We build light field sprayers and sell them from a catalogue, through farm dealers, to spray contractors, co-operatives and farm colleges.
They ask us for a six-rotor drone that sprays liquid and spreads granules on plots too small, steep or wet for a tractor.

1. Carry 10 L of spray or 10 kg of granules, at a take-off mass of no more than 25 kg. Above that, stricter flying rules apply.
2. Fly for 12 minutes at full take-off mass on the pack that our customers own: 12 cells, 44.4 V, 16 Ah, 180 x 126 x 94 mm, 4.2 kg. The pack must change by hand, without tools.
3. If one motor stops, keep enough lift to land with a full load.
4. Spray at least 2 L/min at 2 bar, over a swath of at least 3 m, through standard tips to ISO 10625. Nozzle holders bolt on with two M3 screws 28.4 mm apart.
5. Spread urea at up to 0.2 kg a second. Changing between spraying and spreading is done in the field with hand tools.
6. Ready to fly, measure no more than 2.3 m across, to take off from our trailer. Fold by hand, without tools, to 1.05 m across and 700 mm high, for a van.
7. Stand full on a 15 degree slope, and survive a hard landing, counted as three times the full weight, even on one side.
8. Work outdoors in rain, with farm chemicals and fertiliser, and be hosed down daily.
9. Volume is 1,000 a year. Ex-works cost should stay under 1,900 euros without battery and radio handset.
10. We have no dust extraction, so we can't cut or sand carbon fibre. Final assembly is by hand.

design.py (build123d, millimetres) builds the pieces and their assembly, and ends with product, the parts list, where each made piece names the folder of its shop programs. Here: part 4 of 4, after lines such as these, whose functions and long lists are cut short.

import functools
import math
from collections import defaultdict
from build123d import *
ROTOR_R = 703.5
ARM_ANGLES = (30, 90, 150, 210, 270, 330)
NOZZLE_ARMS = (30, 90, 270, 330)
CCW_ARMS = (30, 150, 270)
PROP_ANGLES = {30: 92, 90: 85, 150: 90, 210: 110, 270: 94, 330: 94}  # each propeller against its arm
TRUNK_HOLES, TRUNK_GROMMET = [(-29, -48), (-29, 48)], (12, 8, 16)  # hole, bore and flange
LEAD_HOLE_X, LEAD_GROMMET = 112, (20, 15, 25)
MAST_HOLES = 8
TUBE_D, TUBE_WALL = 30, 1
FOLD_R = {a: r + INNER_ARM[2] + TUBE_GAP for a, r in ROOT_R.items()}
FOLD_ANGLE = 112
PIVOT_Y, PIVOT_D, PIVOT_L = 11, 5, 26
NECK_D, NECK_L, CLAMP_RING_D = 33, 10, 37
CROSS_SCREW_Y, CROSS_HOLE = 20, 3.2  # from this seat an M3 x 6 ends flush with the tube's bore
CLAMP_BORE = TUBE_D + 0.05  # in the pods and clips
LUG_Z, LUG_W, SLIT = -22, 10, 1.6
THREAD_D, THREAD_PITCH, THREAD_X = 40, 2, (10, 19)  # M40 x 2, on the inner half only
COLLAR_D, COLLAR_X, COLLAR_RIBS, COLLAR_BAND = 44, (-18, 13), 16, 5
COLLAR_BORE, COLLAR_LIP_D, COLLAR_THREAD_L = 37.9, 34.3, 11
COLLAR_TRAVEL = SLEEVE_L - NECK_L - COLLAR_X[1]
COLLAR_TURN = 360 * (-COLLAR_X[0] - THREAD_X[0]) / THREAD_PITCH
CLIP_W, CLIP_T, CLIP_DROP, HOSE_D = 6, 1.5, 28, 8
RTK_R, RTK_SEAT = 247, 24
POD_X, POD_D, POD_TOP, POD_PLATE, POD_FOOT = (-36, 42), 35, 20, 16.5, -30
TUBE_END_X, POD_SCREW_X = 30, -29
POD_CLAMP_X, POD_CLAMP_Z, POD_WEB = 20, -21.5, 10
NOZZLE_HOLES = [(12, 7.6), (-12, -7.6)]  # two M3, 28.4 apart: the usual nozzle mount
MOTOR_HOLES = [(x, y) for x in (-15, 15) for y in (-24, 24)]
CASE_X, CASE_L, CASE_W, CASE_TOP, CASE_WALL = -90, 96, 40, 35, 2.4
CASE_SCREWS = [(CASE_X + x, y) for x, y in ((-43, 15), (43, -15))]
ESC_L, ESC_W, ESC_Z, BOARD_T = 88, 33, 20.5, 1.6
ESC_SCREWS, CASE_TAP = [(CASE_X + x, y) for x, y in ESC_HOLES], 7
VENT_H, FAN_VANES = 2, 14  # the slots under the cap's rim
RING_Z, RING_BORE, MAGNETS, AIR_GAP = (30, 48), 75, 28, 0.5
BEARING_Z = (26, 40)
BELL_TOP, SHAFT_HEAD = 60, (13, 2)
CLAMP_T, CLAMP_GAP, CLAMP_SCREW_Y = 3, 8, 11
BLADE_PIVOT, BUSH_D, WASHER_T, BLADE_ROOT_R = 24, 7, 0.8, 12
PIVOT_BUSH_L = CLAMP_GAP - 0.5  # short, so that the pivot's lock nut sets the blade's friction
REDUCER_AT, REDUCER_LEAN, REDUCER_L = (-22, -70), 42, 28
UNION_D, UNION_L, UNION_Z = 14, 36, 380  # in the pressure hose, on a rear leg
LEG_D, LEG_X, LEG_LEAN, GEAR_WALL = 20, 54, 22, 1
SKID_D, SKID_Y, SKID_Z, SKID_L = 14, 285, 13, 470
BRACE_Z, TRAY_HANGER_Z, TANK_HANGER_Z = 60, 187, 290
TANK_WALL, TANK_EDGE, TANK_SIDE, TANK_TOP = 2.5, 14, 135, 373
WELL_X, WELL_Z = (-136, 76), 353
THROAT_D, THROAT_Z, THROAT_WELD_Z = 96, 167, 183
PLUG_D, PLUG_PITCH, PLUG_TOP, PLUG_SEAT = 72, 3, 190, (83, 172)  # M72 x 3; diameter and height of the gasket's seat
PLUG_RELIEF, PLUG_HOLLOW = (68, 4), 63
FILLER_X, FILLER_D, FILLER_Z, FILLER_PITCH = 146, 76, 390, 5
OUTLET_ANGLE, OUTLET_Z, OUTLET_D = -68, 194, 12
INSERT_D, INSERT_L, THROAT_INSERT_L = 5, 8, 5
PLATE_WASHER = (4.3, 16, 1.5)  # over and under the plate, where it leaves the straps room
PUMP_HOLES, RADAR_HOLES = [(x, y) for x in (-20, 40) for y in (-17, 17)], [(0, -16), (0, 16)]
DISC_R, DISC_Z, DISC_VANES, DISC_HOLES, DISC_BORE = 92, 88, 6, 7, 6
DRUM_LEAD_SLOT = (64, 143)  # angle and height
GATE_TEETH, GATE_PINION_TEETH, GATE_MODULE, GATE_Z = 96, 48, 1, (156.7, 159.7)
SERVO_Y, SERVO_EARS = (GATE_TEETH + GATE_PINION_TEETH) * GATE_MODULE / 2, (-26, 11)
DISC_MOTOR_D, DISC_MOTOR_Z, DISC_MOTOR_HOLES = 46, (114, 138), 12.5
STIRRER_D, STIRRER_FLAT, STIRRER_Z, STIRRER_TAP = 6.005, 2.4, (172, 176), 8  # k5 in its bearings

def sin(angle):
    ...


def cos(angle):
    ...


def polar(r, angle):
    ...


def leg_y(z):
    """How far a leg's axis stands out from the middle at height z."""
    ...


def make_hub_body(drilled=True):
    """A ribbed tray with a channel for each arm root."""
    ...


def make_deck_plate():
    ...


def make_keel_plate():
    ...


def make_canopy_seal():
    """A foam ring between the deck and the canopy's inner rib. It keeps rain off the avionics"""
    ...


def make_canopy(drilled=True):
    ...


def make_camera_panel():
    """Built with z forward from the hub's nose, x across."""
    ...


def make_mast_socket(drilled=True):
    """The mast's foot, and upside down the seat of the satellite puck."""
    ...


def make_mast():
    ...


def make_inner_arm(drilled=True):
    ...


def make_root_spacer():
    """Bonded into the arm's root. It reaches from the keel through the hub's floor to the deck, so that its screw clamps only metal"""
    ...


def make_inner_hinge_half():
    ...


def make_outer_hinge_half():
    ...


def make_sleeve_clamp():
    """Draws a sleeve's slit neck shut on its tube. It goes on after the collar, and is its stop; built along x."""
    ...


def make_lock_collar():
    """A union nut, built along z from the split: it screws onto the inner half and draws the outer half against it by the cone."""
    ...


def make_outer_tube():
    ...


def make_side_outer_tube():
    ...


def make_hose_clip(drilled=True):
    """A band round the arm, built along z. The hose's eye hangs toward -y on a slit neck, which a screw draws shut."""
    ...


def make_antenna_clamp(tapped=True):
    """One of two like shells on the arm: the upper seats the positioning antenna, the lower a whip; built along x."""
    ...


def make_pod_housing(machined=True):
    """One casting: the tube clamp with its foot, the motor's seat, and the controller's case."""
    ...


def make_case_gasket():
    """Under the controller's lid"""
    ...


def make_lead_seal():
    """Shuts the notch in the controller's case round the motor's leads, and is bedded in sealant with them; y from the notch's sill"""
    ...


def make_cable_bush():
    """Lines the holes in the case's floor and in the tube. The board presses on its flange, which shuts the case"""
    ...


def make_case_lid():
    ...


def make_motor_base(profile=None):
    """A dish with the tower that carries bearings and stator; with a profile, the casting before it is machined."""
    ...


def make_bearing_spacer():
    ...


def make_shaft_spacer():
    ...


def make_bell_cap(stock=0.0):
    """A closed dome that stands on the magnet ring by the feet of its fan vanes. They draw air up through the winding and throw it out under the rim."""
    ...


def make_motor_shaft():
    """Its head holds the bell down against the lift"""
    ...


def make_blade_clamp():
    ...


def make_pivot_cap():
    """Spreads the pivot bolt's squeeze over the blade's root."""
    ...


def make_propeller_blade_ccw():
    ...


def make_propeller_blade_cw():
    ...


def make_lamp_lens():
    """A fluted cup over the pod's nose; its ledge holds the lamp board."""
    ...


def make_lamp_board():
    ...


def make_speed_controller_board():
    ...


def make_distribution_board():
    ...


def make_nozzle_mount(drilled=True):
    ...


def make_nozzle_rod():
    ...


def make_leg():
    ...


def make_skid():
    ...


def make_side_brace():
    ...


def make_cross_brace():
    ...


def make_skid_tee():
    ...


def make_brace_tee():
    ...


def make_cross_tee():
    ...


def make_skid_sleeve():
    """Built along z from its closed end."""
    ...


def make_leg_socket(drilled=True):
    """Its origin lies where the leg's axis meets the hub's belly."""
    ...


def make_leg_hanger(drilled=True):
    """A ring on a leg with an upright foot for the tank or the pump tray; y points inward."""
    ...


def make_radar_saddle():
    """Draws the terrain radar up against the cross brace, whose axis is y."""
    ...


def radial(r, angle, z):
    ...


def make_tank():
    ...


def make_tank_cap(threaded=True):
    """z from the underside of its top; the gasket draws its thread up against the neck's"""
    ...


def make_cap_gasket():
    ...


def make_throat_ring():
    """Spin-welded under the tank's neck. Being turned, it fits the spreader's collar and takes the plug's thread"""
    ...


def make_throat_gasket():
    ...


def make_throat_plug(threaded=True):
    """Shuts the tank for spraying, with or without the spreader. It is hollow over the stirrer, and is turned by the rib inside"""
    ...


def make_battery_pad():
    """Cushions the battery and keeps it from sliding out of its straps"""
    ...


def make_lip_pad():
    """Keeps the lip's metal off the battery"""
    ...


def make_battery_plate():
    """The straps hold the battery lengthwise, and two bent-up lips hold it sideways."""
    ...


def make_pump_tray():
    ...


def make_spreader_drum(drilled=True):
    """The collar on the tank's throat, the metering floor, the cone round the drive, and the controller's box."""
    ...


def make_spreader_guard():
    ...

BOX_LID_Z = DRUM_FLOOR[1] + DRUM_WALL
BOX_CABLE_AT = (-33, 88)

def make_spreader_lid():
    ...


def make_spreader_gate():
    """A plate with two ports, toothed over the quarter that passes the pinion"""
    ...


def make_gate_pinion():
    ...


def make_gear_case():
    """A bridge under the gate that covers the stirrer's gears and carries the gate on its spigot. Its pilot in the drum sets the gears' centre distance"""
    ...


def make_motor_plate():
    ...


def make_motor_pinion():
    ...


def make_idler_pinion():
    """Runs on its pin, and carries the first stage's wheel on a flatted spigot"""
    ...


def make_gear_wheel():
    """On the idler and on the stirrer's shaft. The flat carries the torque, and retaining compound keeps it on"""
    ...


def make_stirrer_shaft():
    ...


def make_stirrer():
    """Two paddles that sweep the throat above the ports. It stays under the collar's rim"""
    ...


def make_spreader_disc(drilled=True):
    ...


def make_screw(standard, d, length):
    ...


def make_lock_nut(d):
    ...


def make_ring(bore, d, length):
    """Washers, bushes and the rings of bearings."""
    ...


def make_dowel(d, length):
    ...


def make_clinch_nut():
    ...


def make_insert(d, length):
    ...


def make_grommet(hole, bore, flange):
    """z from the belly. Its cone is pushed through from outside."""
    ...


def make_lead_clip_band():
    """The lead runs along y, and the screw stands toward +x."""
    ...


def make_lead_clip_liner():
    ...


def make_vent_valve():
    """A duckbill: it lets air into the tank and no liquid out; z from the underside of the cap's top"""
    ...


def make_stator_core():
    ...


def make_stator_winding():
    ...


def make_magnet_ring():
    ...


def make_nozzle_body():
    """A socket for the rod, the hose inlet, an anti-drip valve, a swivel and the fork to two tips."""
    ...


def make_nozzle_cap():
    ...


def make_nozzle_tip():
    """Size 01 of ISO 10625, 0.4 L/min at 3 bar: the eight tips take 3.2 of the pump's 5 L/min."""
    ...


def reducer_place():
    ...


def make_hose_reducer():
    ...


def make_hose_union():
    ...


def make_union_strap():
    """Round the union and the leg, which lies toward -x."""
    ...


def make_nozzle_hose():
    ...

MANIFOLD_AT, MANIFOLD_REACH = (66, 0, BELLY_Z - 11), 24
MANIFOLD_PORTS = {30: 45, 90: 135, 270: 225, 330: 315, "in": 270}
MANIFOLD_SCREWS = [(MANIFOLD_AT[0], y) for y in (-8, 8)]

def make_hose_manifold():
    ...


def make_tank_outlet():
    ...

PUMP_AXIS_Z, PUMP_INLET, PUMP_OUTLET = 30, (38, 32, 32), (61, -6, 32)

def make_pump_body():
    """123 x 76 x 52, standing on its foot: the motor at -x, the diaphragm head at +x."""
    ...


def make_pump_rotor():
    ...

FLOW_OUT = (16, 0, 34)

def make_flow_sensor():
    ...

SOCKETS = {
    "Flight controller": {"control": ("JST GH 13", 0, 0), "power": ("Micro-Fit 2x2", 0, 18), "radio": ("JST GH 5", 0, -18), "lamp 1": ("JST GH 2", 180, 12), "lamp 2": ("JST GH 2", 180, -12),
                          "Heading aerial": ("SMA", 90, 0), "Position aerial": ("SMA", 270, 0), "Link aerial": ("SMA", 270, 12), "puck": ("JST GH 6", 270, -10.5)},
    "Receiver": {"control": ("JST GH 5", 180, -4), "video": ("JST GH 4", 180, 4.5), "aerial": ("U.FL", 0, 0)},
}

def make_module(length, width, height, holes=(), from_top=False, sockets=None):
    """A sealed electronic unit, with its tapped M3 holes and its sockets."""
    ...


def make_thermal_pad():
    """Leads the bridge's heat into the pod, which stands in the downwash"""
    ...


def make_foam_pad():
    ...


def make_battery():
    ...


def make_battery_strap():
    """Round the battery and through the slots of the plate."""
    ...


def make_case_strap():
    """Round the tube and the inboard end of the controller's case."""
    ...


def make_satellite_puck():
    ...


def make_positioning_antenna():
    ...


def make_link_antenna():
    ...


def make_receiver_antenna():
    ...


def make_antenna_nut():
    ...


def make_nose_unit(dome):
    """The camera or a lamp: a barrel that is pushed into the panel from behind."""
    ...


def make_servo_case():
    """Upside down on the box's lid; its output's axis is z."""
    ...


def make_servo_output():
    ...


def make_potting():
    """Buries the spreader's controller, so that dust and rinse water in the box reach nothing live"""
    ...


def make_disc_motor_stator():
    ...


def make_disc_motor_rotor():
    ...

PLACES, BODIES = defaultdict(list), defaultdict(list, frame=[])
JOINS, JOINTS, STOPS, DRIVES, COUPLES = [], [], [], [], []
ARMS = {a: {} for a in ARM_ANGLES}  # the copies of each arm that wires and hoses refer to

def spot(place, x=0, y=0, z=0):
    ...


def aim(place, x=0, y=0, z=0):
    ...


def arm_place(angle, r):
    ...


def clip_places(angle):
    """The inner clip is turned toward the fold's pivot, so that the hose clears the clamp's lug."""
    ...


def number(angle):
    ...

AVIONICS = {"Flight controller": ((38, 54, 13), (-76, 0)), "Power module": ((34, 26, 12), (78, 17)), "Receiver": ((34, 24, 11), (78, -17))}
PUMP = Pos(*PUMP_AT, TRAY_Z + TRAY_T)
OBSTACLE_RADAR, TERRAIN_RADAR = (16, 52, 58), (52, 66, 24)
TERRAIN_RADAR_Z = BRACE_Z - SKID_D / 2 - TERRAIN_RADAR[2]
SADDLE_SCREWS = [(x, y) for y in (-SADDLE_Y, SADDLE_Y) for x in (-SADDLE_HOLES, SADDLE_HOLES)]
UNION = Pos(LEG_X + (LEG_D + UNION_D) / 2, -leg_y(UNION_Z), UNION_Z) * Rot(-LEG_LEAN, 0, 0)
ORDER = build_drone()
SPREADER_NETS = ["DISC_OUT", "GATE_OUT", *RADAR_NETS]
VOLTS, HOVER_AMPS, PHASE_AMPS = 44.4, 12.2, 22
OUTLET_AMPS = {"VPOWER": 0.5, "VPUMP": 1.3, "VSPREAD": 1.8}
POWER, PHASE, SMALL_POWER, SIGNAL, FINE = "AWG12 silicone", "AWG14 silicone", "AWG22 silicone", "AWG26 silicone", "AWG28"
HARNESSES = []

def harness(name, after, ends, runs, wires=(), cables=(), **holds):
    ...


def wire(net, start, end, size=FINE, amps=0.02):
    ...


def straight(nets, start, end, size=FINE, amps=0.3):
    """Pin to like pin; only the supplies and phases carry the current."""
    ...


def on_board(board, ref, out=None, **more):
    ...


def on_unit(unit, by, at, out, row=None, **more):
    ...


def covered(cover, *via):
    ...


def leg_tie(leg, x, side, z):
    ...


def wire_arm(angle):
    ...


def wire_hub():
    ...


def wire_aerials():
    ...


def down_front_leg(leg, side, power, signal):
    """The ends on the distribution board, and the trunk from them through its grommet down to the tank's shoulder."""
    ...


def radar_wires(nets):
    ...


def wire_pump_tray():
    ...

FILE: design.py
def wire_spreader():
    esc, pair, amps = "Speed controller board-1", Vector(18 - LEG_X, leg_y(228), 228), OUTLET_AMPS["VSPREAD"]
    up = Vector(0, -sin(LEG_LEAN), cos(LEG_LEAN))
    ends, holds, runs = down_front_leg("Leg-2", 1, "J17", "J19")
    beside = -SKID_D / 2 - 2
    # The spreader's plug and socket are an in-line pair for 250 V and 4 A that is tied to the leg
    ends |= {"socket": on_unit("Leg-2", "M12 4", pair, up, mates="Spreader.plug"), "radar": on_unit("Terrain radar-1", "lead", (beside, TERRAIN_RADAR[1] / 2, TERRAIN_RADAR_Z + 14), (0, 1, 0), (1, 0, 0))}
    holds |= {"knee": leg_tie("Leg-2", -LEG_X - 12, 1, 240), "ankle": leg_tie("Leg-2", 12 - LEG_X, 1, 120),
              **{name: {"tie": "Cross brace-1", "at": [beside, y, BRACE_Z], "along": [0, -1, 0]} for name, y in (("outer", 205), ("inner", 100))}}
    runs += [covered("braid", "low", 100, "socket"),
             covered("sleeve", "low", 140, [-LEG_X, leg_y(318) + 15, 322], [-LEG_X - 19, leg_y(TANK_HANGER_Z), TANK_HANGER_Z], "knee", 145, [-LEG_X, leg_y(180) - 14, 175], "ankle", 93, "outer", 106, "inner", 72, "radar")]
    wires = [wire("VSPREAD", "power.2", "socket.1", SMALL_POWER, amps), wire("GND", "power.1", "socket.3", SMALL_POWER, amps),
             *(wire(net, f"signal.{k}", f"socket.{2 * k}", SIGNAL) for k, net in enumerate(SPREADER_NETS[:2], 1)), *radar_wires(SPREADER_NETS)]
    harness("Spreader feed", "@hub", ends, runs, wires, **holds)

    ends = {"plug": on_unit("Leg-2", "M12 4", pair, -up, mates="Spreader feed.socket", after="@spreader", fitted_in_place=True),
            "supply": on_board(esc, "J1", (0, 0, 1), after=esc), "throttle": on_board(esc, "J2", (0, 0, 1), after=esc), "outlet": on_board(esc, "J3", (0, 0, 1), after=esc),
            "servo": on_unit("Gate servo case-1", "lead", (-12, SERVO_Y + 6.5, BOX_LID_Z + 20), (0, 1, 0), (1, 0, 0))}
    runs = [covered("sleeve", "plug", 125, [-34, 200, 160], "fork"), covered("bonded", "fork", 55, "servo"), covered("sleeve", "fork", 51, "lid"), ["lid", 28.4, "supply"], ["lid", 29.5, "throttle"], ["lid", 30, "outlet"]]
    wires = [wire("VSPREAD>VBAT", "plug.1", "supply.1", SMALL_POWER, amps), wire("GND", "plug.3", "supply.2", SMALL_POWER, amps), wire("DISC_OUT>PWM", "plug.2", "throttle.1", SIGNAL),
             wire("GATE_OUT", "plug.4", "servo.1", SIGNAL), wire("+12V", "outlet.1", "servo.2", SIGNAL, 0.3), wire("GND", "outlet.2", "servo.3", SIGNAL, 0.3)]
    harness("Spreader", "@servo lid", ends, runs, wires, fork={"at": [-30, 125, 183], "along": [0, -1, 0]}, lid={"by": "glue", "on": "Spreader lid-1", "at": [*BOX_CABLE_AT, BOX_LID_Z - 1], "along": [0, 0, -1]})
    lead = radial(DISC_MOTOR_D / 2, DRUM_LEAD_SLOT[0], DISC_MOTOR_Z[1] - 3.5)
    ends = {"bridge": on_board(esc, "J4", (0, 0, 1)), "stator": on_unit("Disc motor stator-1", "lead", spot(lead), aim(lead, z=1), (*polar(1, DRUM_LEAD_SLOT[0] + 90), 0))}
    harness("Disc motor", esc, ends, [["stator", 90, [*polar(62, DRUM_LEAD_SLOT[0]), DRUM_LEAD_SLOT[1] + 7], "bridge"]], straight(["PHASE_W", "PHASE_V", "PHASE_U"], "bridge", "stator", SMALL_POWER, 2.5))


def lay_hoses():
    def hose(name, after, start, end, via, d=HOSE_D, colour="white", **holds):
        ends = {key: on_unit(unit, "fitting", at, out) for key, (unit, at, out) in (("in", start), ("out", end))}
        harness(name, after, ends, [["in", *via, "out"]], cables=[{"kind": f"{colour} PU hose {d}x{d - 3}", "d": d, "from": "in", "to": "out"}], **holds)

    def port(name):
        place = Pos(*MANIFOLD_AT) * Rot(0, 0, MANIFOLD_PORTS[name])
        return "Hose manifold-1", spot(place, MANIFOLD_REACH), aim(place, 1)

    outlet = radial(THROAT_D / 2 + 15, OUTLET_ANGLE, OUTLET_Z)
    hose("Suction hose", "@pump tray", ("Tank outlet-1", spot(outlet), aim(outlet, z=1)), ("Pump body-1", spot(PUMP, *PUMP_INLET), (0, 1, 0)), [55], 10, "black")
    union = lambda way: ("Hose union-1", spot(UNION, z=way * UNION_L / 2), aim(UNION, z=way))
    hose("Pressure hose", "Union strap-1", ("Flow sensor-1", spot(PUMP * Pos(*PUMP_OUTLET), *FLOW_OUT), (0, 0, 1)), union(-1), [145], colour="black")
    hose("Riser hose", "@hub", union(1), port("in"), [155], colour="black")
    for angle in NOZZLE_ARMS:
        names, reducer = ARMS[angle], arm_place(angle, ROTOR_R) * reducer_place()
        clips = {name: {"by": clip, "at": spot(place, y=-CLIP_DROP), "along": aim(place, z=1)} for name, clip, place in zip(("inner", "outer"), names["clips"], clip_places(angle))}
        feed, fold, drop = {30: (208, 244, 160), 90: (240, 268, 185), 270: (226, 268, 185), 330: (210, 244, 160)}[angle]
        hose(f"Nozzle hose {number(angle)}", names["reducer"], port(angle), (names["reducer"], spot(reducer, z=REDUCER_L), aim(reducer, z=1)),
             [feed, spot(arm_place(angle, 150), z=-35), "inner", fold, spot(arm_place(angle, FOLD_R[angle] + 45), y=13, z=-36), "outer", drop], **clips)


for angle in ARM_ANGLES:
    wire_arm(angle)
wire_hub()
wire_aerials()
wire_pump_tray()
wire_spreader()
lay_hoses()


# ---- Materials and bought units ----

NYLON, ALUMINIUM, SHEET, CASTING = "PA6-GF30", "aluminium 6061-T6", "aluminium 5052-H32", "aluminium A380"
BLACK, PAINT, ANODISED = "black plastic", "black paint", "black anodised"
MADE = {
    (NYLON, BLACK): ["Hub body", "Antenna clamp", "Mast socket", "Nozzle mount", "Skid tee", "Brace tee", "Cross tee",
                     "Leg socket", "Leg hanger", "Radar saddle", "Spreader drum", "Spreader guard", "Spreader lid", "Spreader disc", "Gear case", "Stirrer"],
    (NYLON, "#5c5e66 plastic"): ["Propeller blade CCW", "Propeller blade CW"],
    ("PA6", BLACK): ["Hose clip", "Gate pinion"],
    ("acetal (POM)", "white plastic"): ["Spreader gate"],
    ("ASA", "#1f55a8 plastic"): ["Canopy"],
    ("ASA", BLACK): ["Camera panel"],
    ("PC", "clear"): ["Lamp lens"],
    ("HDPE", "white plastic"): ["Tank", "Tank cap", "Throat ring", "Throat plug"],
    ("foam", "#a9adb3 plastic"): ["Skid sleeve"],
    ("foam", "black rubber"): ["Canopy seal", "Throat gasket", "Cap gasket"],  # closed-cell EPDM
    ("rubber EPDM", "black rubber"): ["Case gasket", "Lead seal", "Cable bush", "Battery pad", "Lip pad"],
    (ALUMINIUM, ANODISED): ["Outer tube", "Side outer tube", "Leg", "Skid", "Side brace", "Cross brace", "Nozzle rod", "Deck plate", "Keel plate",
                            "Blade clamp", "Pivot cap", "Inner hinge half", "Outer hinge half", "Lock collar", "Sleeve clamp"],
    ("aluminium 7075-T6", ANODISED): ["Mast"],
    (ALUMINIUM, "aluminium"): ["Bearing spacer", "Shaft spacer", "Root spacer"],
    (SHEET, ANODISED): ["Battery plate", "Pump tray", "Motor plate"],
    (CASTING, PAINT): ["Inner arm", "Pod housing", "Case lid", "Motor base", "Bell cap"],
    ("stainless steel 303", "stainless steel"): ["Motor shaft", "Stirrer shaft"],
    ("stainless steel 420", "stainless steel"): ["Motor pinion", "Idler pinion", "Gear wheel"],
    ("FR4", "green plastic"): ["Speed controller board", "Distribution board"],
    ("FR4", "white plastic"): ["Lamp board"],
}


def thread(d, pitch, start, end, male=False):
    return {"male": male, "d": d, "pitch": pitch, "from": list(start), "to": list(end)}


def tapped(places, start, end, d=3):
    return [thread(d, {3: 0.5, 4: 0.7, 6: 1}[d], (x, y, start), (x, y, end)) for x, y in places]


def cross_tapped(x, bore):
    return [thread(3, 0.5, (x, side * CROSS_SCREW_Y, 0), (x, side * bore / 2, 0)) for side in (-1, 1)]


STUD = [thread(6, 1, (0, 0, 0), (0, 0, -6), True)]

THREADS = {
    "Inner hinge half": [thread(THREAD_D, THREAD_PITCH, (-THREAD_X[0], 0, 0), (-THREAD_X[1], 0, 0), True)],
    "Lock collar": [thread(THREAD_D, THREAD_PITCH, (0, 0, COLLAR_X[0]), (0, 0, COLLAR_X[0] + COLLAR_THREAD_L))],
    "Sleeve clamp": cross_tapped(0, NECK_D),
    "Antenna clamp": tapped([(0, 0)], RTK_SEAT, TUBE_D / 2, 6),
    "Pod housing": [*tapped(NOZZLE_HOLES, POD_FOOT, POD_FOOT + 4), *tapped(CASE_SCREWS, CASE_TOP, CASE_TOP - CASE_TAP), *tapped(ESC_SCREWS, ESC_Z, POD_PLATE), *cross_tapped(POD_SCREW_X, CLAMP_BORE),
                    *(thread(3, 0.5, (x, SLIT / 2, POD_CLAMP_Z), (x, POD_WEB / 2, POD_CLAMP_Z)) for x in (-POD_CLAMP_X, POD_CLAMP_X))],
    "Motor base": tapped(MOTOR_HOLES, POD_TOP, POD_TOP + 7),
    "Bell cap": tapped([(0, -CLAMP_SCREW_Y), (0, CLAMP_SCREW_Y)], BELL_TOP, RING_Z[1] + VENT_H + 1, 4),
    "Motor shaft": tapped([(0, 0)], BEARING_Z[0], BEARING_Z[0] + 9, 4),
    "Throat ring": [thread(PLUG_D, PLUG_PITCH, (0, 0, PLUG_SEAT[1]), (0, 0, THROAT_WELD_Z))],
    "Throat plug": [thread(PLUG_D, PLUG_PITCH, (0, 0, PLUG_SEAT[1] - 1.5 + PLUG_RELIEF[1]), (0, 0, THROAT_WELD_Z + 1), True)],
    "Hose manifold": tapped([(0, y) for _, y in MANIFOLD_SCREWS], 11, 4.5),
    "Pump body": tapped(PUMP_HOLES, 0, 7),
    "Obstacle radar": tapped(RADAR_HOLES, 0, 7),
    "Terrain radar": tapped(SADDLE_SCREWS, TERRAIN_RADAR[2], TERRAIN_RADAR[2] - 7),
    "Satellite puck": tapped([(-k * MAST_HOLES, 0) for k in (1, 2)], 0, 7),
    "Disc motor stator": tapped([(0, -DISC_MOTOR_HOLES), (0, DISC_MOTOR_HOLES)], DISC_MOTOR_Z[1], DISC_MOTOR_Z[1] - 7),
    "Disc motor rotor": tapped([(-DISC_HOLES, 0), (DISC_HOLES, 0)], DISC_MOTOR_Z[0], DISC_MOTOR_Z[0] + 6),
    "Gate servo output": tapped([(0, 0)], GATE_Z[0] - BOX_LID_Z, GATE_Z[0] - BOX_LID_Z + 6),
    "Stirrer shaft": tapped([(0, 0)], STIRRER_Z[1], STIRRER_Z[1] - STIRRER_TAP),
    "Positioning antenna": STUD,
    "Link antenna": STUD,
    "Receiver antenna": [thread(6, 1, (0, 0, 0), (0, 0, -8), True)],
}


def unit(name, material, finish, grams, **more):
    return {"bought": name, "material": material, "finish": finish, "grams": grams, **more}


MOTOR_STATOR = "wound stator 6915 for a sensorless brushless outrunner motor, 24 slots, 150 KV, 48 V 60 A"
LEAD_CLIP = "rubber-lined P-clip 12 mm, band 12, for M5"
NOZZLE = "twin flat-fan spray nozzle with 110-01 tips, anti-drip valve and 6 mm push-in inlet"
PUMP_UNIT = "sensorless brushless motor with diaphragm pump head and controller, 48 V 60 W, 5 L/min, 3.5 bar"
SERVO = "waterproof mini servo with potentiometer, metal gears, 0.5 N m, 12 V"
DISC_MOTOR = "sealed sensorless brushless outrunner motor 4112, 40 KV, 48 V 80 W"
BOUGHT = {  # locked screws are ordered with a nylon patch on the thread, and bearings stainless, sealed (2RS) and with C3 play
    "Screw M3x12": {"bought": "ISO7380 M3x12", "finish": "stainless steel"},
    "Screw M3x16": {"bought": "ISO7380 M3x16", "finish": "stainless steel"},
    "Screw M3x25": {"bought": "ISO7380 M3x25", "finish": "stainless steel"},
    "Screw M3x30": {"bought": "ISO7380 M3x30", "finish": "stainless steel"},
    "Screw M4x14": {"bought": "ISO7380 M4x14", "finish": "stainless steel"},
    "Screw M4x25": {"bought": "ISO7380 M4x25", "finish": "stainless steel"},
    "Locked screw M3x5": {"bought": "ISO7380 M3x5", "finish": "stainless steel"},
    "Locked screw M3x6": {"bought": "ISO7380 M3x6", "finish": "stainless steel"},
    "Locked screw M3x8": {"bought": "ISO7380 M3x8", "finish": "stainless steel"},
    "Locked screw M3x10": {"bought": "ISO7380 M3x10", "finish": "stainless steel"},
    "Locked screw M4x8": {"bought": "ISO7380 M4x8", "finish": "stainless steel"},
    "Locked screw M4x10": {"bought": "ISO7380 M4x10", "finish": "stainless steel"},
    "Locked screw M4x22": {"bought": "ISO7380 M4x22", "finish": "stainless steel"},
    "Locked screw M5x8": {"bought": "ISO7380 M5x8", "finish": "stainless steel"},
    "Locked cap screw M4x50": {"bought": "ISO4762 M4x50", "finish": "stainless steel"},
    "Tapping screw 2.9x6.5": {"bought": "TAPPING 2.9x6.5", "finish": "stainless steel"},
    "Tapping screw 2.9x9.5": {"bought": "TAPPING 2.9x9.5", "finish": "stainless steel"},
    "Lock nut M3": {"bought": "ISO10511 M3", "finish": "stainless steel"},
    "Lock nut M4": {"bought": "ISO10511 M4", "finish": "stainless steel"},
    "Clinch nut": {"bought": "CLINCH M4", "finish": "stainless steel"},
    "Canopy insert": {"bought": "INSERT M3x4", "finish": "brass"},
    "Antenna nut": {"bought": "ISO4035 M6", "finish": "stainless steel"},
    "Fold pivot": unit("coiled spring pin ISO 8748 5 x 26", "stainless spring steel 301", "stainless steel", 3),  # sprung in all three eyes: its friction holds a folded arm
    "Idler pin": unit("hardened dowel pin ISO 8734 3 x 16", "stainless steel 420", "stainless steel", 0.9),
    "Motor bearing outer ring": {"bought": "BEARING 6900"},
    "Motor bearing inner ring": {"bought": "BEARING 6900"},
    "Stirrer bearing outer ring": {"bought": "BEARING 686"},
    "Stirrer bearing inner ring": {"bought": "BEARING 686"},
    "Shaft retainer": unit("large washer M4, 4.3 x 12 x 1", "stainless steel 304", "stainless steel", 0.8),
    "Plate washer": unit("large washer M4, 4.3 x 16 x 1.5", "stainless steel 304", "stainless steel", 2.2),
    "Clamp bush": unit("spacer sleeve 4.1 x 7 x 8", "stainless steel 304", "stainless steel", 1.6),
    "Pivot bush": unit("spacer sleeve 4.1 x 7 x 7.5", "stainless steel 304", "stainless steel", 1.5),
    "Thermal pad": unit("self-adhesive acrylic thermal gap pad 26 x 28 x 2.5, 3 W/m K", "rubber", "grey plastic", 4),
    "Blade washer": unit("ptfe washer 7.2 x 17 x 0.8", "PTFE", "white plastic", 0.3),
    "Tank insert": {"bought": "INSERT M4x8", "finish": "brass"},
    "Throat insert": {"bought": "INSERT M4x5", "finish": "brass"},
    "Lead clip insert": {"bought": "INSERT M5x8", "finish": "brass"},
    "Lead clip band": unit(LEAD_CLIP, "stainless steel 304", "stainless steel", 5.4),
    "Lead clip liner": unit(LEAD_CLIP, "rubber EPDM", "black rubber", 1.5),
    "Lead grommet": unit("push-in rubber grommet for a 20 mm hole, 20 x 15, 3 mm panel", "rubber", "black rubber", 2.2),
    "Trunk grommet": unit("push-in rubber grommet for a 12 mm hole, 12 x 8, 3 mm panel", "rubber", "black rubber", 1),
    "Vent valve": unit("duckbill vent valve for a 5 mm hole", "rubber FKM", "black rubber", 0.4),
    "Potting": unit("two-part polyurethane potting compound, 40 mL", "resin", "dark grey plastic", 46),
    "Hose union": unit("straight push-in union 8 mm", "PBT-GF30", BLACK, 6),
    "Union strap": unit("cable tie 4.8 mm", "PA6", BLACK, 1, flexible=True),
    "Motor stator": unit(MOTOR_STATOR, "electrical steel M270-35A", "steel", 163),
    "Motor winding": unit(MOTOR_STATOR, "copper", "copper", 65),
    "Magnet ring": unit("rotor ring 78 x 18 for a brushless outrunner motor, 28 bonded magnets", "steel", PAINT, 97),
    "Nozzle body": unit(NOZZLE, "acetal (POM)", BLACK, 28),
    "Nozzle cap": unit(NOZZLE, "acetal (POM)", "#e0241b plastic", 5),
    "Nozzle tip": unit(NOZZLE, "acetal (POM)", "#f0b41e plastic", 1),
    "Nozzle hose": unit("PU hose 6 x 4", "TPU", "clear", 2, flexible=True, tube=6),
    "Hose reducer": unit("push-in reducer 8 to 6 mm", "PBT-GF30", BLACK, 4),
    "Hose manifold": unit("five-way push-in manifold 8 mm", "PBT-GF30", BLACK, 22),
    "Tank outlet": unit("spin-weld tank fitting with strainer, push-in for 10 mm hose", "HDPE", BLACK, 4),
    "Pump body": unit(PUMP_UNIT, NYLON, BLACK, 298),
    "Pump rotor": unit(PUMP_UNIT, "steel", "steel", 90),
    "Flow sensor": unit("turbine flow sensor 5 V, 0.3 to 6 L/min", "acetal (POM)", BLACK, 30),
    "Obstacle radar": unit("24 GHz obstacle radar, CAN, 12 V 2 W", "PC", "dark grey plastic", 70),
    "Terrain radar": unit("24 GHz terrain radar, CAN, 12 V 2 W", "PC", BLACK, 95),
    "Flight controller": unit("agricultural flight controller with RTK receiver, three inertial units, two barometers, 12 V 5 W", "aluminium", "dark grey paint", 55),
    "Power module": unit("fused power module, 60 V in, 12 V 3 A out", "aluminium", PAINT, 30),
    "Receiver": unit("2.4 GHz control and video link receiver, 12 V 3 W", "ABS", BLACK, 20),
    "Foam pad": unit("double-sided damping foam pad 30 x 22 x 1", "foam", "dark grey plastic", 0.3),
    "Satellite puck": unit("GNSS and compass puck, 5 V", "ASA", "white plastic", 35),
    "Positioning antenna": unit("helical RTK antenna", "ASA", BLACK, 25),
    "Link antenna": unit("RTK data link whip antenna", "TPU", BLACK, 18),
    "Receiver antenna": unit("2.4 GHz bulkhead whip antenna", "ASA", BLACK, 8),
    "Camera": unit("sealed pilot's camera, 12 V 1 W", "PC", BLACK, 6),
    "Headlamp": unit("sealed LED lamp, 12 V 1 W", "aluminium", "#f4f0dc plastic", 5),
    "Battery": unit("lithium polymer battery 12S, 44.4 V 16 Ah, with protection and thermistor", "lithium cells", "#d9dcd8 plastic", 4200),
    "Battery strap": unit("hook-and-loop strap 15 mm", "fabric", "black fabric", 9, flexible=True),
    "Case strap": unit("cable tie 9 mm", "PA6", BLACK, 2, flexible=True),
    "Gate servo case": unit(SERVO, NYLON, BLACK, 24),
    "Gate servo output": unit(SERVO, "stainless steel 303", "stainless steel", 2),
    "Disc motor stator": unit(DISC_MOTOR, "aluminium", PAINT, 110),
    "Disc motor rotor": unit(DISC_MOTOR, "steel", PAINT, 60),
}
PIECES = {name: {"folder": name.lower().replace(" ", "_"), "material": material, "finish": finish} for (material, finish), names in MADE.items() for name in names} | BOUGHT
PIECES["Hose clip"]["flexible"] = True
for name, threads in THREADS.items():
    PIECES[name]["threads"] = threads


def each(joint, value):
    return {joint.format(number(a)): value for a in ARM_ANGLES}


SQUARED = {f"rotor {number(a)}": 1440 + (90 - PROP_ANGLES[a]) * (1 if a in CCW_ARMS else -1) for a in ARM_ANGLES}
SHOW = [
    {"move": {**each("rotor {}", 360), "gate": 90, "disc": 360, "pump": 360}, "light": True, "seconds": 1.2},
    {"move": {**SQUARED, "disc": 1440, "pump": 1440}, "seconds": 2.4, "steady": True},
    {"move": {"gate": 0, **each("blade {}a", 90), **each("blade {}b", -90), **each("collar {}.turn", COLLAR_TURN), **each("collar {}.slide", COLLAR_TURN / 360 * THREAD_PITCH)}, "seconds": 1},
    {"move": each("collar {}.slide", COLLAR_TRAVEL), "seconds": 0.4},
    {"move": each("fold {}", FOLD_ANGLE), "seconds": 1.6},
]

if __name__ == "__main__":

    def copies(name, shape):
        return [place * shape for place in PLACES[name]]

    assembly = Compound(children=[
        *copies("Hub body", make_hub_body()),  # Hub body
        *copies("Inner arm", make_inner_arm()),  # Inner arm
        *copies("Inner hinge half", make_inner_hinge_half()),  # Inner hinge half
        *copies("Outer hinge half", make_outer_hinge_half()),  # Outer hinge half
        *copies("Lock collar", make_lock_collar()),  # Lock collar
        *copies("Sleeve clamp", make_sleeve_clamp()),  # Sleeve clamp
        *copies("Antenna clamp", make_antenna_clamp()),  # Antenna clamp
        *copies("Mast socket", make_mast_socket()),  # Mast socket
        *copies("Nozzle mount", make_nozzle_mount()),  # Nozzle mount
        *copies("Skid tee", make_skid_tee()),  # Skid tee
        *copies("Brace tee", make_brace_tee()),  # Brace tee
        *copies("Cross tee", make_cross_tee()),  # Cross tee
        *copies("Leg socket", make_leg_socket()),  # Leg socket
        *copies("Leg hanger", make_leg_hanger()),  # Leg hanger
        *copies("Radar saddle", make_radar_saddle()),  # Radar saddle
        *copies("Spreader drum", make_spreader_drum()),  # Spreader drum
        *copies("Spreader guard", make_spreader_guard()),  # Spreader guard
        *copies("Spreader lid", make_spreader_lid()),  # Spreader lid
        *copies("Spreader disc", make_spreader_disc()),  # Spreader disc
        *copies("Gear case", make_gear_case()),  # Gear case
        *copies("Idler pinion", make_idler_pinion()),  # Idler pinion
        *copies("Gear wheel", make_gear_wheel()),  # Gear wheel
        *copies("Stirrer", make_stirrer()),  # Stirrer
        *copies("Propeller blade CCW", make_propeller_blade_ccw()),  # Propeller blade CCW
        *copies("Propeller blade CW", make_propeller_blade_cw()),  # Propeller blade CW
        *copies("Hose clip", make_hose_clip()),  # Hose clip
        *copies("Gate pinion", make_gate_pinion()),  # Gate pinion
        *copies("Spreader gate", make_spreader_gate()),  # Spreader gate
        *copies("Motor pinion", make_motor_pinion()),  # Motor pinion
        *copies("Canopy", make_canopy()),  # Canopy
        *copies("Camera panel", make_camera_panel()),  # Camera panel
        *copies("Lamp lens", make_lamp_lens()),  # Lamp lens
        *copies("Tank", make_tank()),  # Tank
        *copies("Tank cap", make_tank_cap()),  # Tank cap
        *copies("Throat plug", make_throat_plug()),  # Throat plug
        *copies("Throat ring", make_throat_ring()),  # Throat ring
        *copies("Skid sleeve", make_skid_sleeve()),  # Skid sleeve
        *copies("Canopy seal", make_canopy_seal()),  # Canopy seal
        *copies("Throat gasket", make_throat_gasket()),  # Throat gasket
        *copies("Case gasket", make_case_gasket()),  # Case gasket
        *copies("Lead seal", make_lead_seal()),  # Lead seal
        *copies("Cable bush", make_cable_bush()),  # Cable bush
        *copies("Cap gasket", make_cap_gasket()),  # Cap gasket
        *copies("Battery pad", make_battery_pad()),  # Battery pad
        *copies("Lip pad", make_lip_pad()),  # Lip pad
        *copies("Outer tube", make_outer_tube()),  # Outer tube
        *copies("Side outer tube", make_side_outer_tube()),  # Side outer tube
        *copies("Leg", make_leg()),  # Leg
        *copies("Skid", make_skid()),  # Skid
        *copies("Side brace", make_side_brace()),  # Side brace
        *copies("Cross brace", make_cross_brace()),  # Cross brace
        *copies("Nozzle rod", make_nozzle_rod()),  # Nozzle rod
        *copies("Deck plate", make_deck_plate()),  # Deck plate
        *copies("Keel plate", make_keel_plate()),  # Keel plate
        *copies("Blade clamp", make_blade_clamp()),  # Blade clamp
        *copies("Pivot cap", make_pivot_cap()),  # Pivot cap
        *copies("Mast", make_mast()),  # Mast
        *copies("Bearing spacer", make_bearing_spacer()),  # Bearing spacer
        *copies("Shaft spacer", make_shaft_spacer()),  # Shaft spacer
        *copies("Root spacer", make_root_spacer()),  # Root spacer
        *copies("Battery plate", make_battery_plate()),  # Battery plate
        *copies("Pump tray", make_pump_tray()),  # Pump tray
        *copies("Motor plate", make_motor_plate()),  # Motor plate
        *copies("Pod housing", make_pod_housing()),  # Pod housing
        *copies("Case lid", make_case_lid()),  # Case lid
        *copies("Motor base", make_motor_base()),  # Motor base
        *copies("Bell cap", make_bell_cap()),  # Bell cap
        *copies("Motor shaft", make_motor_shaft()),  # Motor shaft
        *copies("Stirrer shaft", make_stirrer_shaft()),  # Stirrer shaft
        *copies("Speed controller board", make_speed_controller_board()),  # Speed controller board
        *copies("Distribution board", make_distribution_board()),  # Distribution board
        *copies("Lamp board", make_lamp_board()),  # Lamp board
        *copies("Screw M3x12", make_screw("ISO7380", 3, 12)),  # Screw M3x12
        *copies("Screw M3x16", make_screw("ISO7380", 3, 16)),  # Screw M3x16
        *copies("Screw M3x25", make_screw("ISO7380", 3, 25)),  # Screw M3x25
        *copies("Screw M3x30", make_screw("ISO7380", 3, 30)),  # Screw M3x30
        *copies("Screw M4x14", make_screw("ISO7380", 4, 14)),  # Screw M4x14
        *copies("Screw M4x25", make_screw("ISO7380", 4, 25)),  # Screw M4x25
        *copies("Locked screw M3x5", make_screw("ISO7380", 3, 5)),  # Locked screw M3x5
        *copies("Locked screw M3x6", make_screw("ISO7380", 3, 6)),  # Locked screw M3x6
        *copies("Locked screw M3x8", make_screw("ISO7380", 3, 8)),  # Locked screw M3x8
        *copies("Locked screw M3x10", make_screw("ISO7380", 3, 10)),  # Locked screw M3x10
        *copies("Locked screw M4x8", make_screw("ISO7380", 4, 8)),  # Locked screw M4x8
        *copies("Locked screw M4x10", make_screw("ISO7380", 4, 10)),  # Locked screw M4x10
        *copies("Locked screw M4x22", make_screw("ISO7380", 4, 22)),  # Locked screw M4x22
        *copies("Locked screw M5x8", make_screw("ISO7380", 5, 8)),  # Locked screw M5x8
        *copies("Locked cap screw M4x50", make_screw("ISO4762", 4, 50)),  # Locked cap screw M4x50
        *copies("Tapping screw 2.9x6.5", make_screw("TAPPING", 2.9, 6.5)),  # Tapping screw 2.9x6.5
        *copies("Tapping screw 2.9x9.5", make_screw("TAPPING", 2.9, 9.5)),  # Tapping screw 2.9x9.5
        *copies("Lock nut M3", make_lock_nut(3)),  # Lock nut M3
        *copies("Lock nut M4", make_lock_nut(4)),  # Lock nut M4
        *copies("Fold pivot", make_dowel(PIVOT_D + 0.04, PIVOT_L)),  # Fold pivot
        *copies("Idler pin", make_dowel(3, 16)),  # Idler pin
        *copies("Motor bearing outer ring", make_ring(14, 22, 6)),  # Motor bearing outer ring
        *copies("Motor bearing inner ring", make_ring(10, 13.8, 6)),  # Motor bearing inner ring
        *copies("Stirrer bearing outer ring", make_ring(8.4, 13, 5)),  # Stirrer bearing outer ring
        *copies("Stirrer bearing inner ring", make_ring(6, 8.2, 5)),  # Stirrer bearing inner ring
        *copies("Shaft retainer", make_ring(4.3, 12, 1)),  # Shaft retainer
        *copies("Clamp bush", make_ring(4.1, BUSH_D, CLAMP_GAP)),  # Clamp bush
        *copies("Pivot bush", make_ring(4.1, BUSH_D, PIVOT_BUSH_L)),  # Pivot bush
        *copies("Thermal pad", make_thermal_pad()),  # Thermal pad
        *copies("Canopy insert", make_insert(3, 4)),  # Canopy insert
        *copies("Blade washer", make_ring(BUSH_D + 0.2, 17, WASHER_T)),  # Blade washer
        *copies("Plate washer", make_ring(*PLATE_WASHER)),  # Plate washer
        *copies("Motor stator", make_stator_core()),  # Motor stator
        *copies("Motor winding", make_stator_winding()),  # Motor winding
        *copies("Obstacle radar", make_module(*OBSTACLE_RADAR, RADAR_HOLES)),  # Obstacle radar
        *copies("Terrain radar", make_module(*TERRAIN_RADAR, SADDLE_SCREWS, True)),  # Terrain radar
        *copies("Foam pad", make_foam_pad()),  # Foam pad
        *copies("Camera", make_nose_unit(3.5)),  # Camera
        *copies("Headlamp", make_nose_unit(6)),  # Headlamp
        *copies("Gate servo case", make_servo_case()),  # Gate servo case
        *copies("Gate servo output", make_servo_output()),  # Gate servo output
        *copies("Flight controller", make_module(*AVIONICS["Flight controller"][0], sockets=SOCKETS["Flight controller"])),  # Flight controller
        *copies("Power module", make_module(*AVIONICS["Power module"][0])),  # Power module
        *copies("Receiver", make_module(*AVIONICS["Receiver"][0], sockets=SOCKETS["Receiver"])),  # Receiver
        *copies("Clinch nut", make_clinch_nut()),  # Clinch nut
        *copies("Antenna nut", make_antenna_nut()),  # Antenna nut
        *copies("Tank insert", make_insert(4, INSERT_L)),  # Tank insert
        *copies("Throat insert", make_insert(4, THROAT_INSERT_L)),  # Throat insert
        *copies("Lead clip insert", make_insert(5, 8)),  # Lead clip insert
        *copies("Lead clip band", make_lead_clip_band()),  # Lead clip band
        *copies("Lead clip liner", make_lead_clip_liner()),  # Lead clip liner
        *copies("Lead grommet", make_grommet(*LEAD_GROMMET)),  # Lead grommet
        *copies("Trunk grommet", make_grommet(*TRUNK_GROMMET)),  # Trunk grommet
        *copies("Vent valve", make_vent_valve()),  # Vent valve
        *copies("Potting", make_potting()),  # Potting
        *copies("Hose union", make_hose_union()),  # Hose union
        *copies("Union strap", make_union_strap()),  # Union strap
        *copies("Magnet ring", make_magnet_ring()),  # Magnet ring
        *copies("Nozzle body", make_nozzle_body()),  # Nozzle body
        *copies("Nozzle cap", make_nozzle_cap()),  # Nozzle cap
        *copies("Nozzle tip", make_nozzle_tip()),  # Nozzle tip
        *copies("Nozzle hose", make_nozzle_hose()),  # Nozzle hose
        *copies("Hose reducer", make_hose_reducer()),  # Hose reducer
        *copies("Hose manifold", make_hose_manifold()),  # Hose manifold
        *copies("Tank outlet", make_tank_outlet()),  # Tank outlet
        *copies("Pump body", make_pump_body()),  # Pump body
        *copies("Pump rotor", make_pump_rotor()),  # Pump rotor
        *copies("Flow sensor", make_flow_sensor()),  # Flow sensor
        *copies("Satellite puck", make_satellite_puck()),  # Satellite puck
        *copies("Positioning antenna", make_positioning_antenna()),  # Positioning antenna
        *copies("Link antenna", make_link_antenna()),  # Link antenna
        *copies("Receiver antenna", make_receiver_antenna()),  # Receiver antenna
        *copies("Battery", make_battery()),  # Battery
        *copies("Battery strap", make_battery_strap()),  # Battery strap
        *copies("Case strap", make_case_strap()),  # Case strap
        *copies("Disc motor stator", make_disc_motor_stator()),  # Disc motor stator
        *copies("Disc motor rotor", make_disc_motor_rotor()),  # Disc motor rotor
    ])

    product = {
        "name": "Agricultural spraying hexacopter drone, 10 L, with granule spreader",
        "yearly": 1000,
        "pieces": PIECES,
        "bodies": BODIES,
        "joins": JOINS,
        "joints": JOINTS,
        "stops": STOPS,
        "couples": COUPLES,
        "drives": DRIVES,
        "harnesses": HARNESSES,
        "order": ORDER,
        "show": SHOW,
        "balances": True,
        "tools": [{"on": "Tank-1", "at": [0, 0, WELL_Z], "payload_kg": 10}],  # with the spreader on, the 25 kg take-off limit leaves 8.8 kg by the mass budget, and only 7.5 by the tally of pieces
        "carries": [{"on": ["Tank-1"], "newtons": 100}],
        "spec": {
            "grams": 16200,
            "volts": VOLTS,
            "watts": 3300,
            "run_hours": 0.2,
            "use": "outdoor, wet",
            "loads": [{"on": "Pod housing-1", "newtons": 118, "way": [0, 0, 1], "at": spot(arm_place(ARM_ANGLES[0], ROTOR_R), z=POD_TOP)}],  # a drive's greatest thrust
            "flows": [{"of": "water", "bar": 0.02, "in": [FILLER_X, 0, TANK_TOP], "out": spot(radial(THROAT_D / 2 + 12, OUTLET_ANGLE, OUTLET_Z)), "bore": 5}],
        },
    }
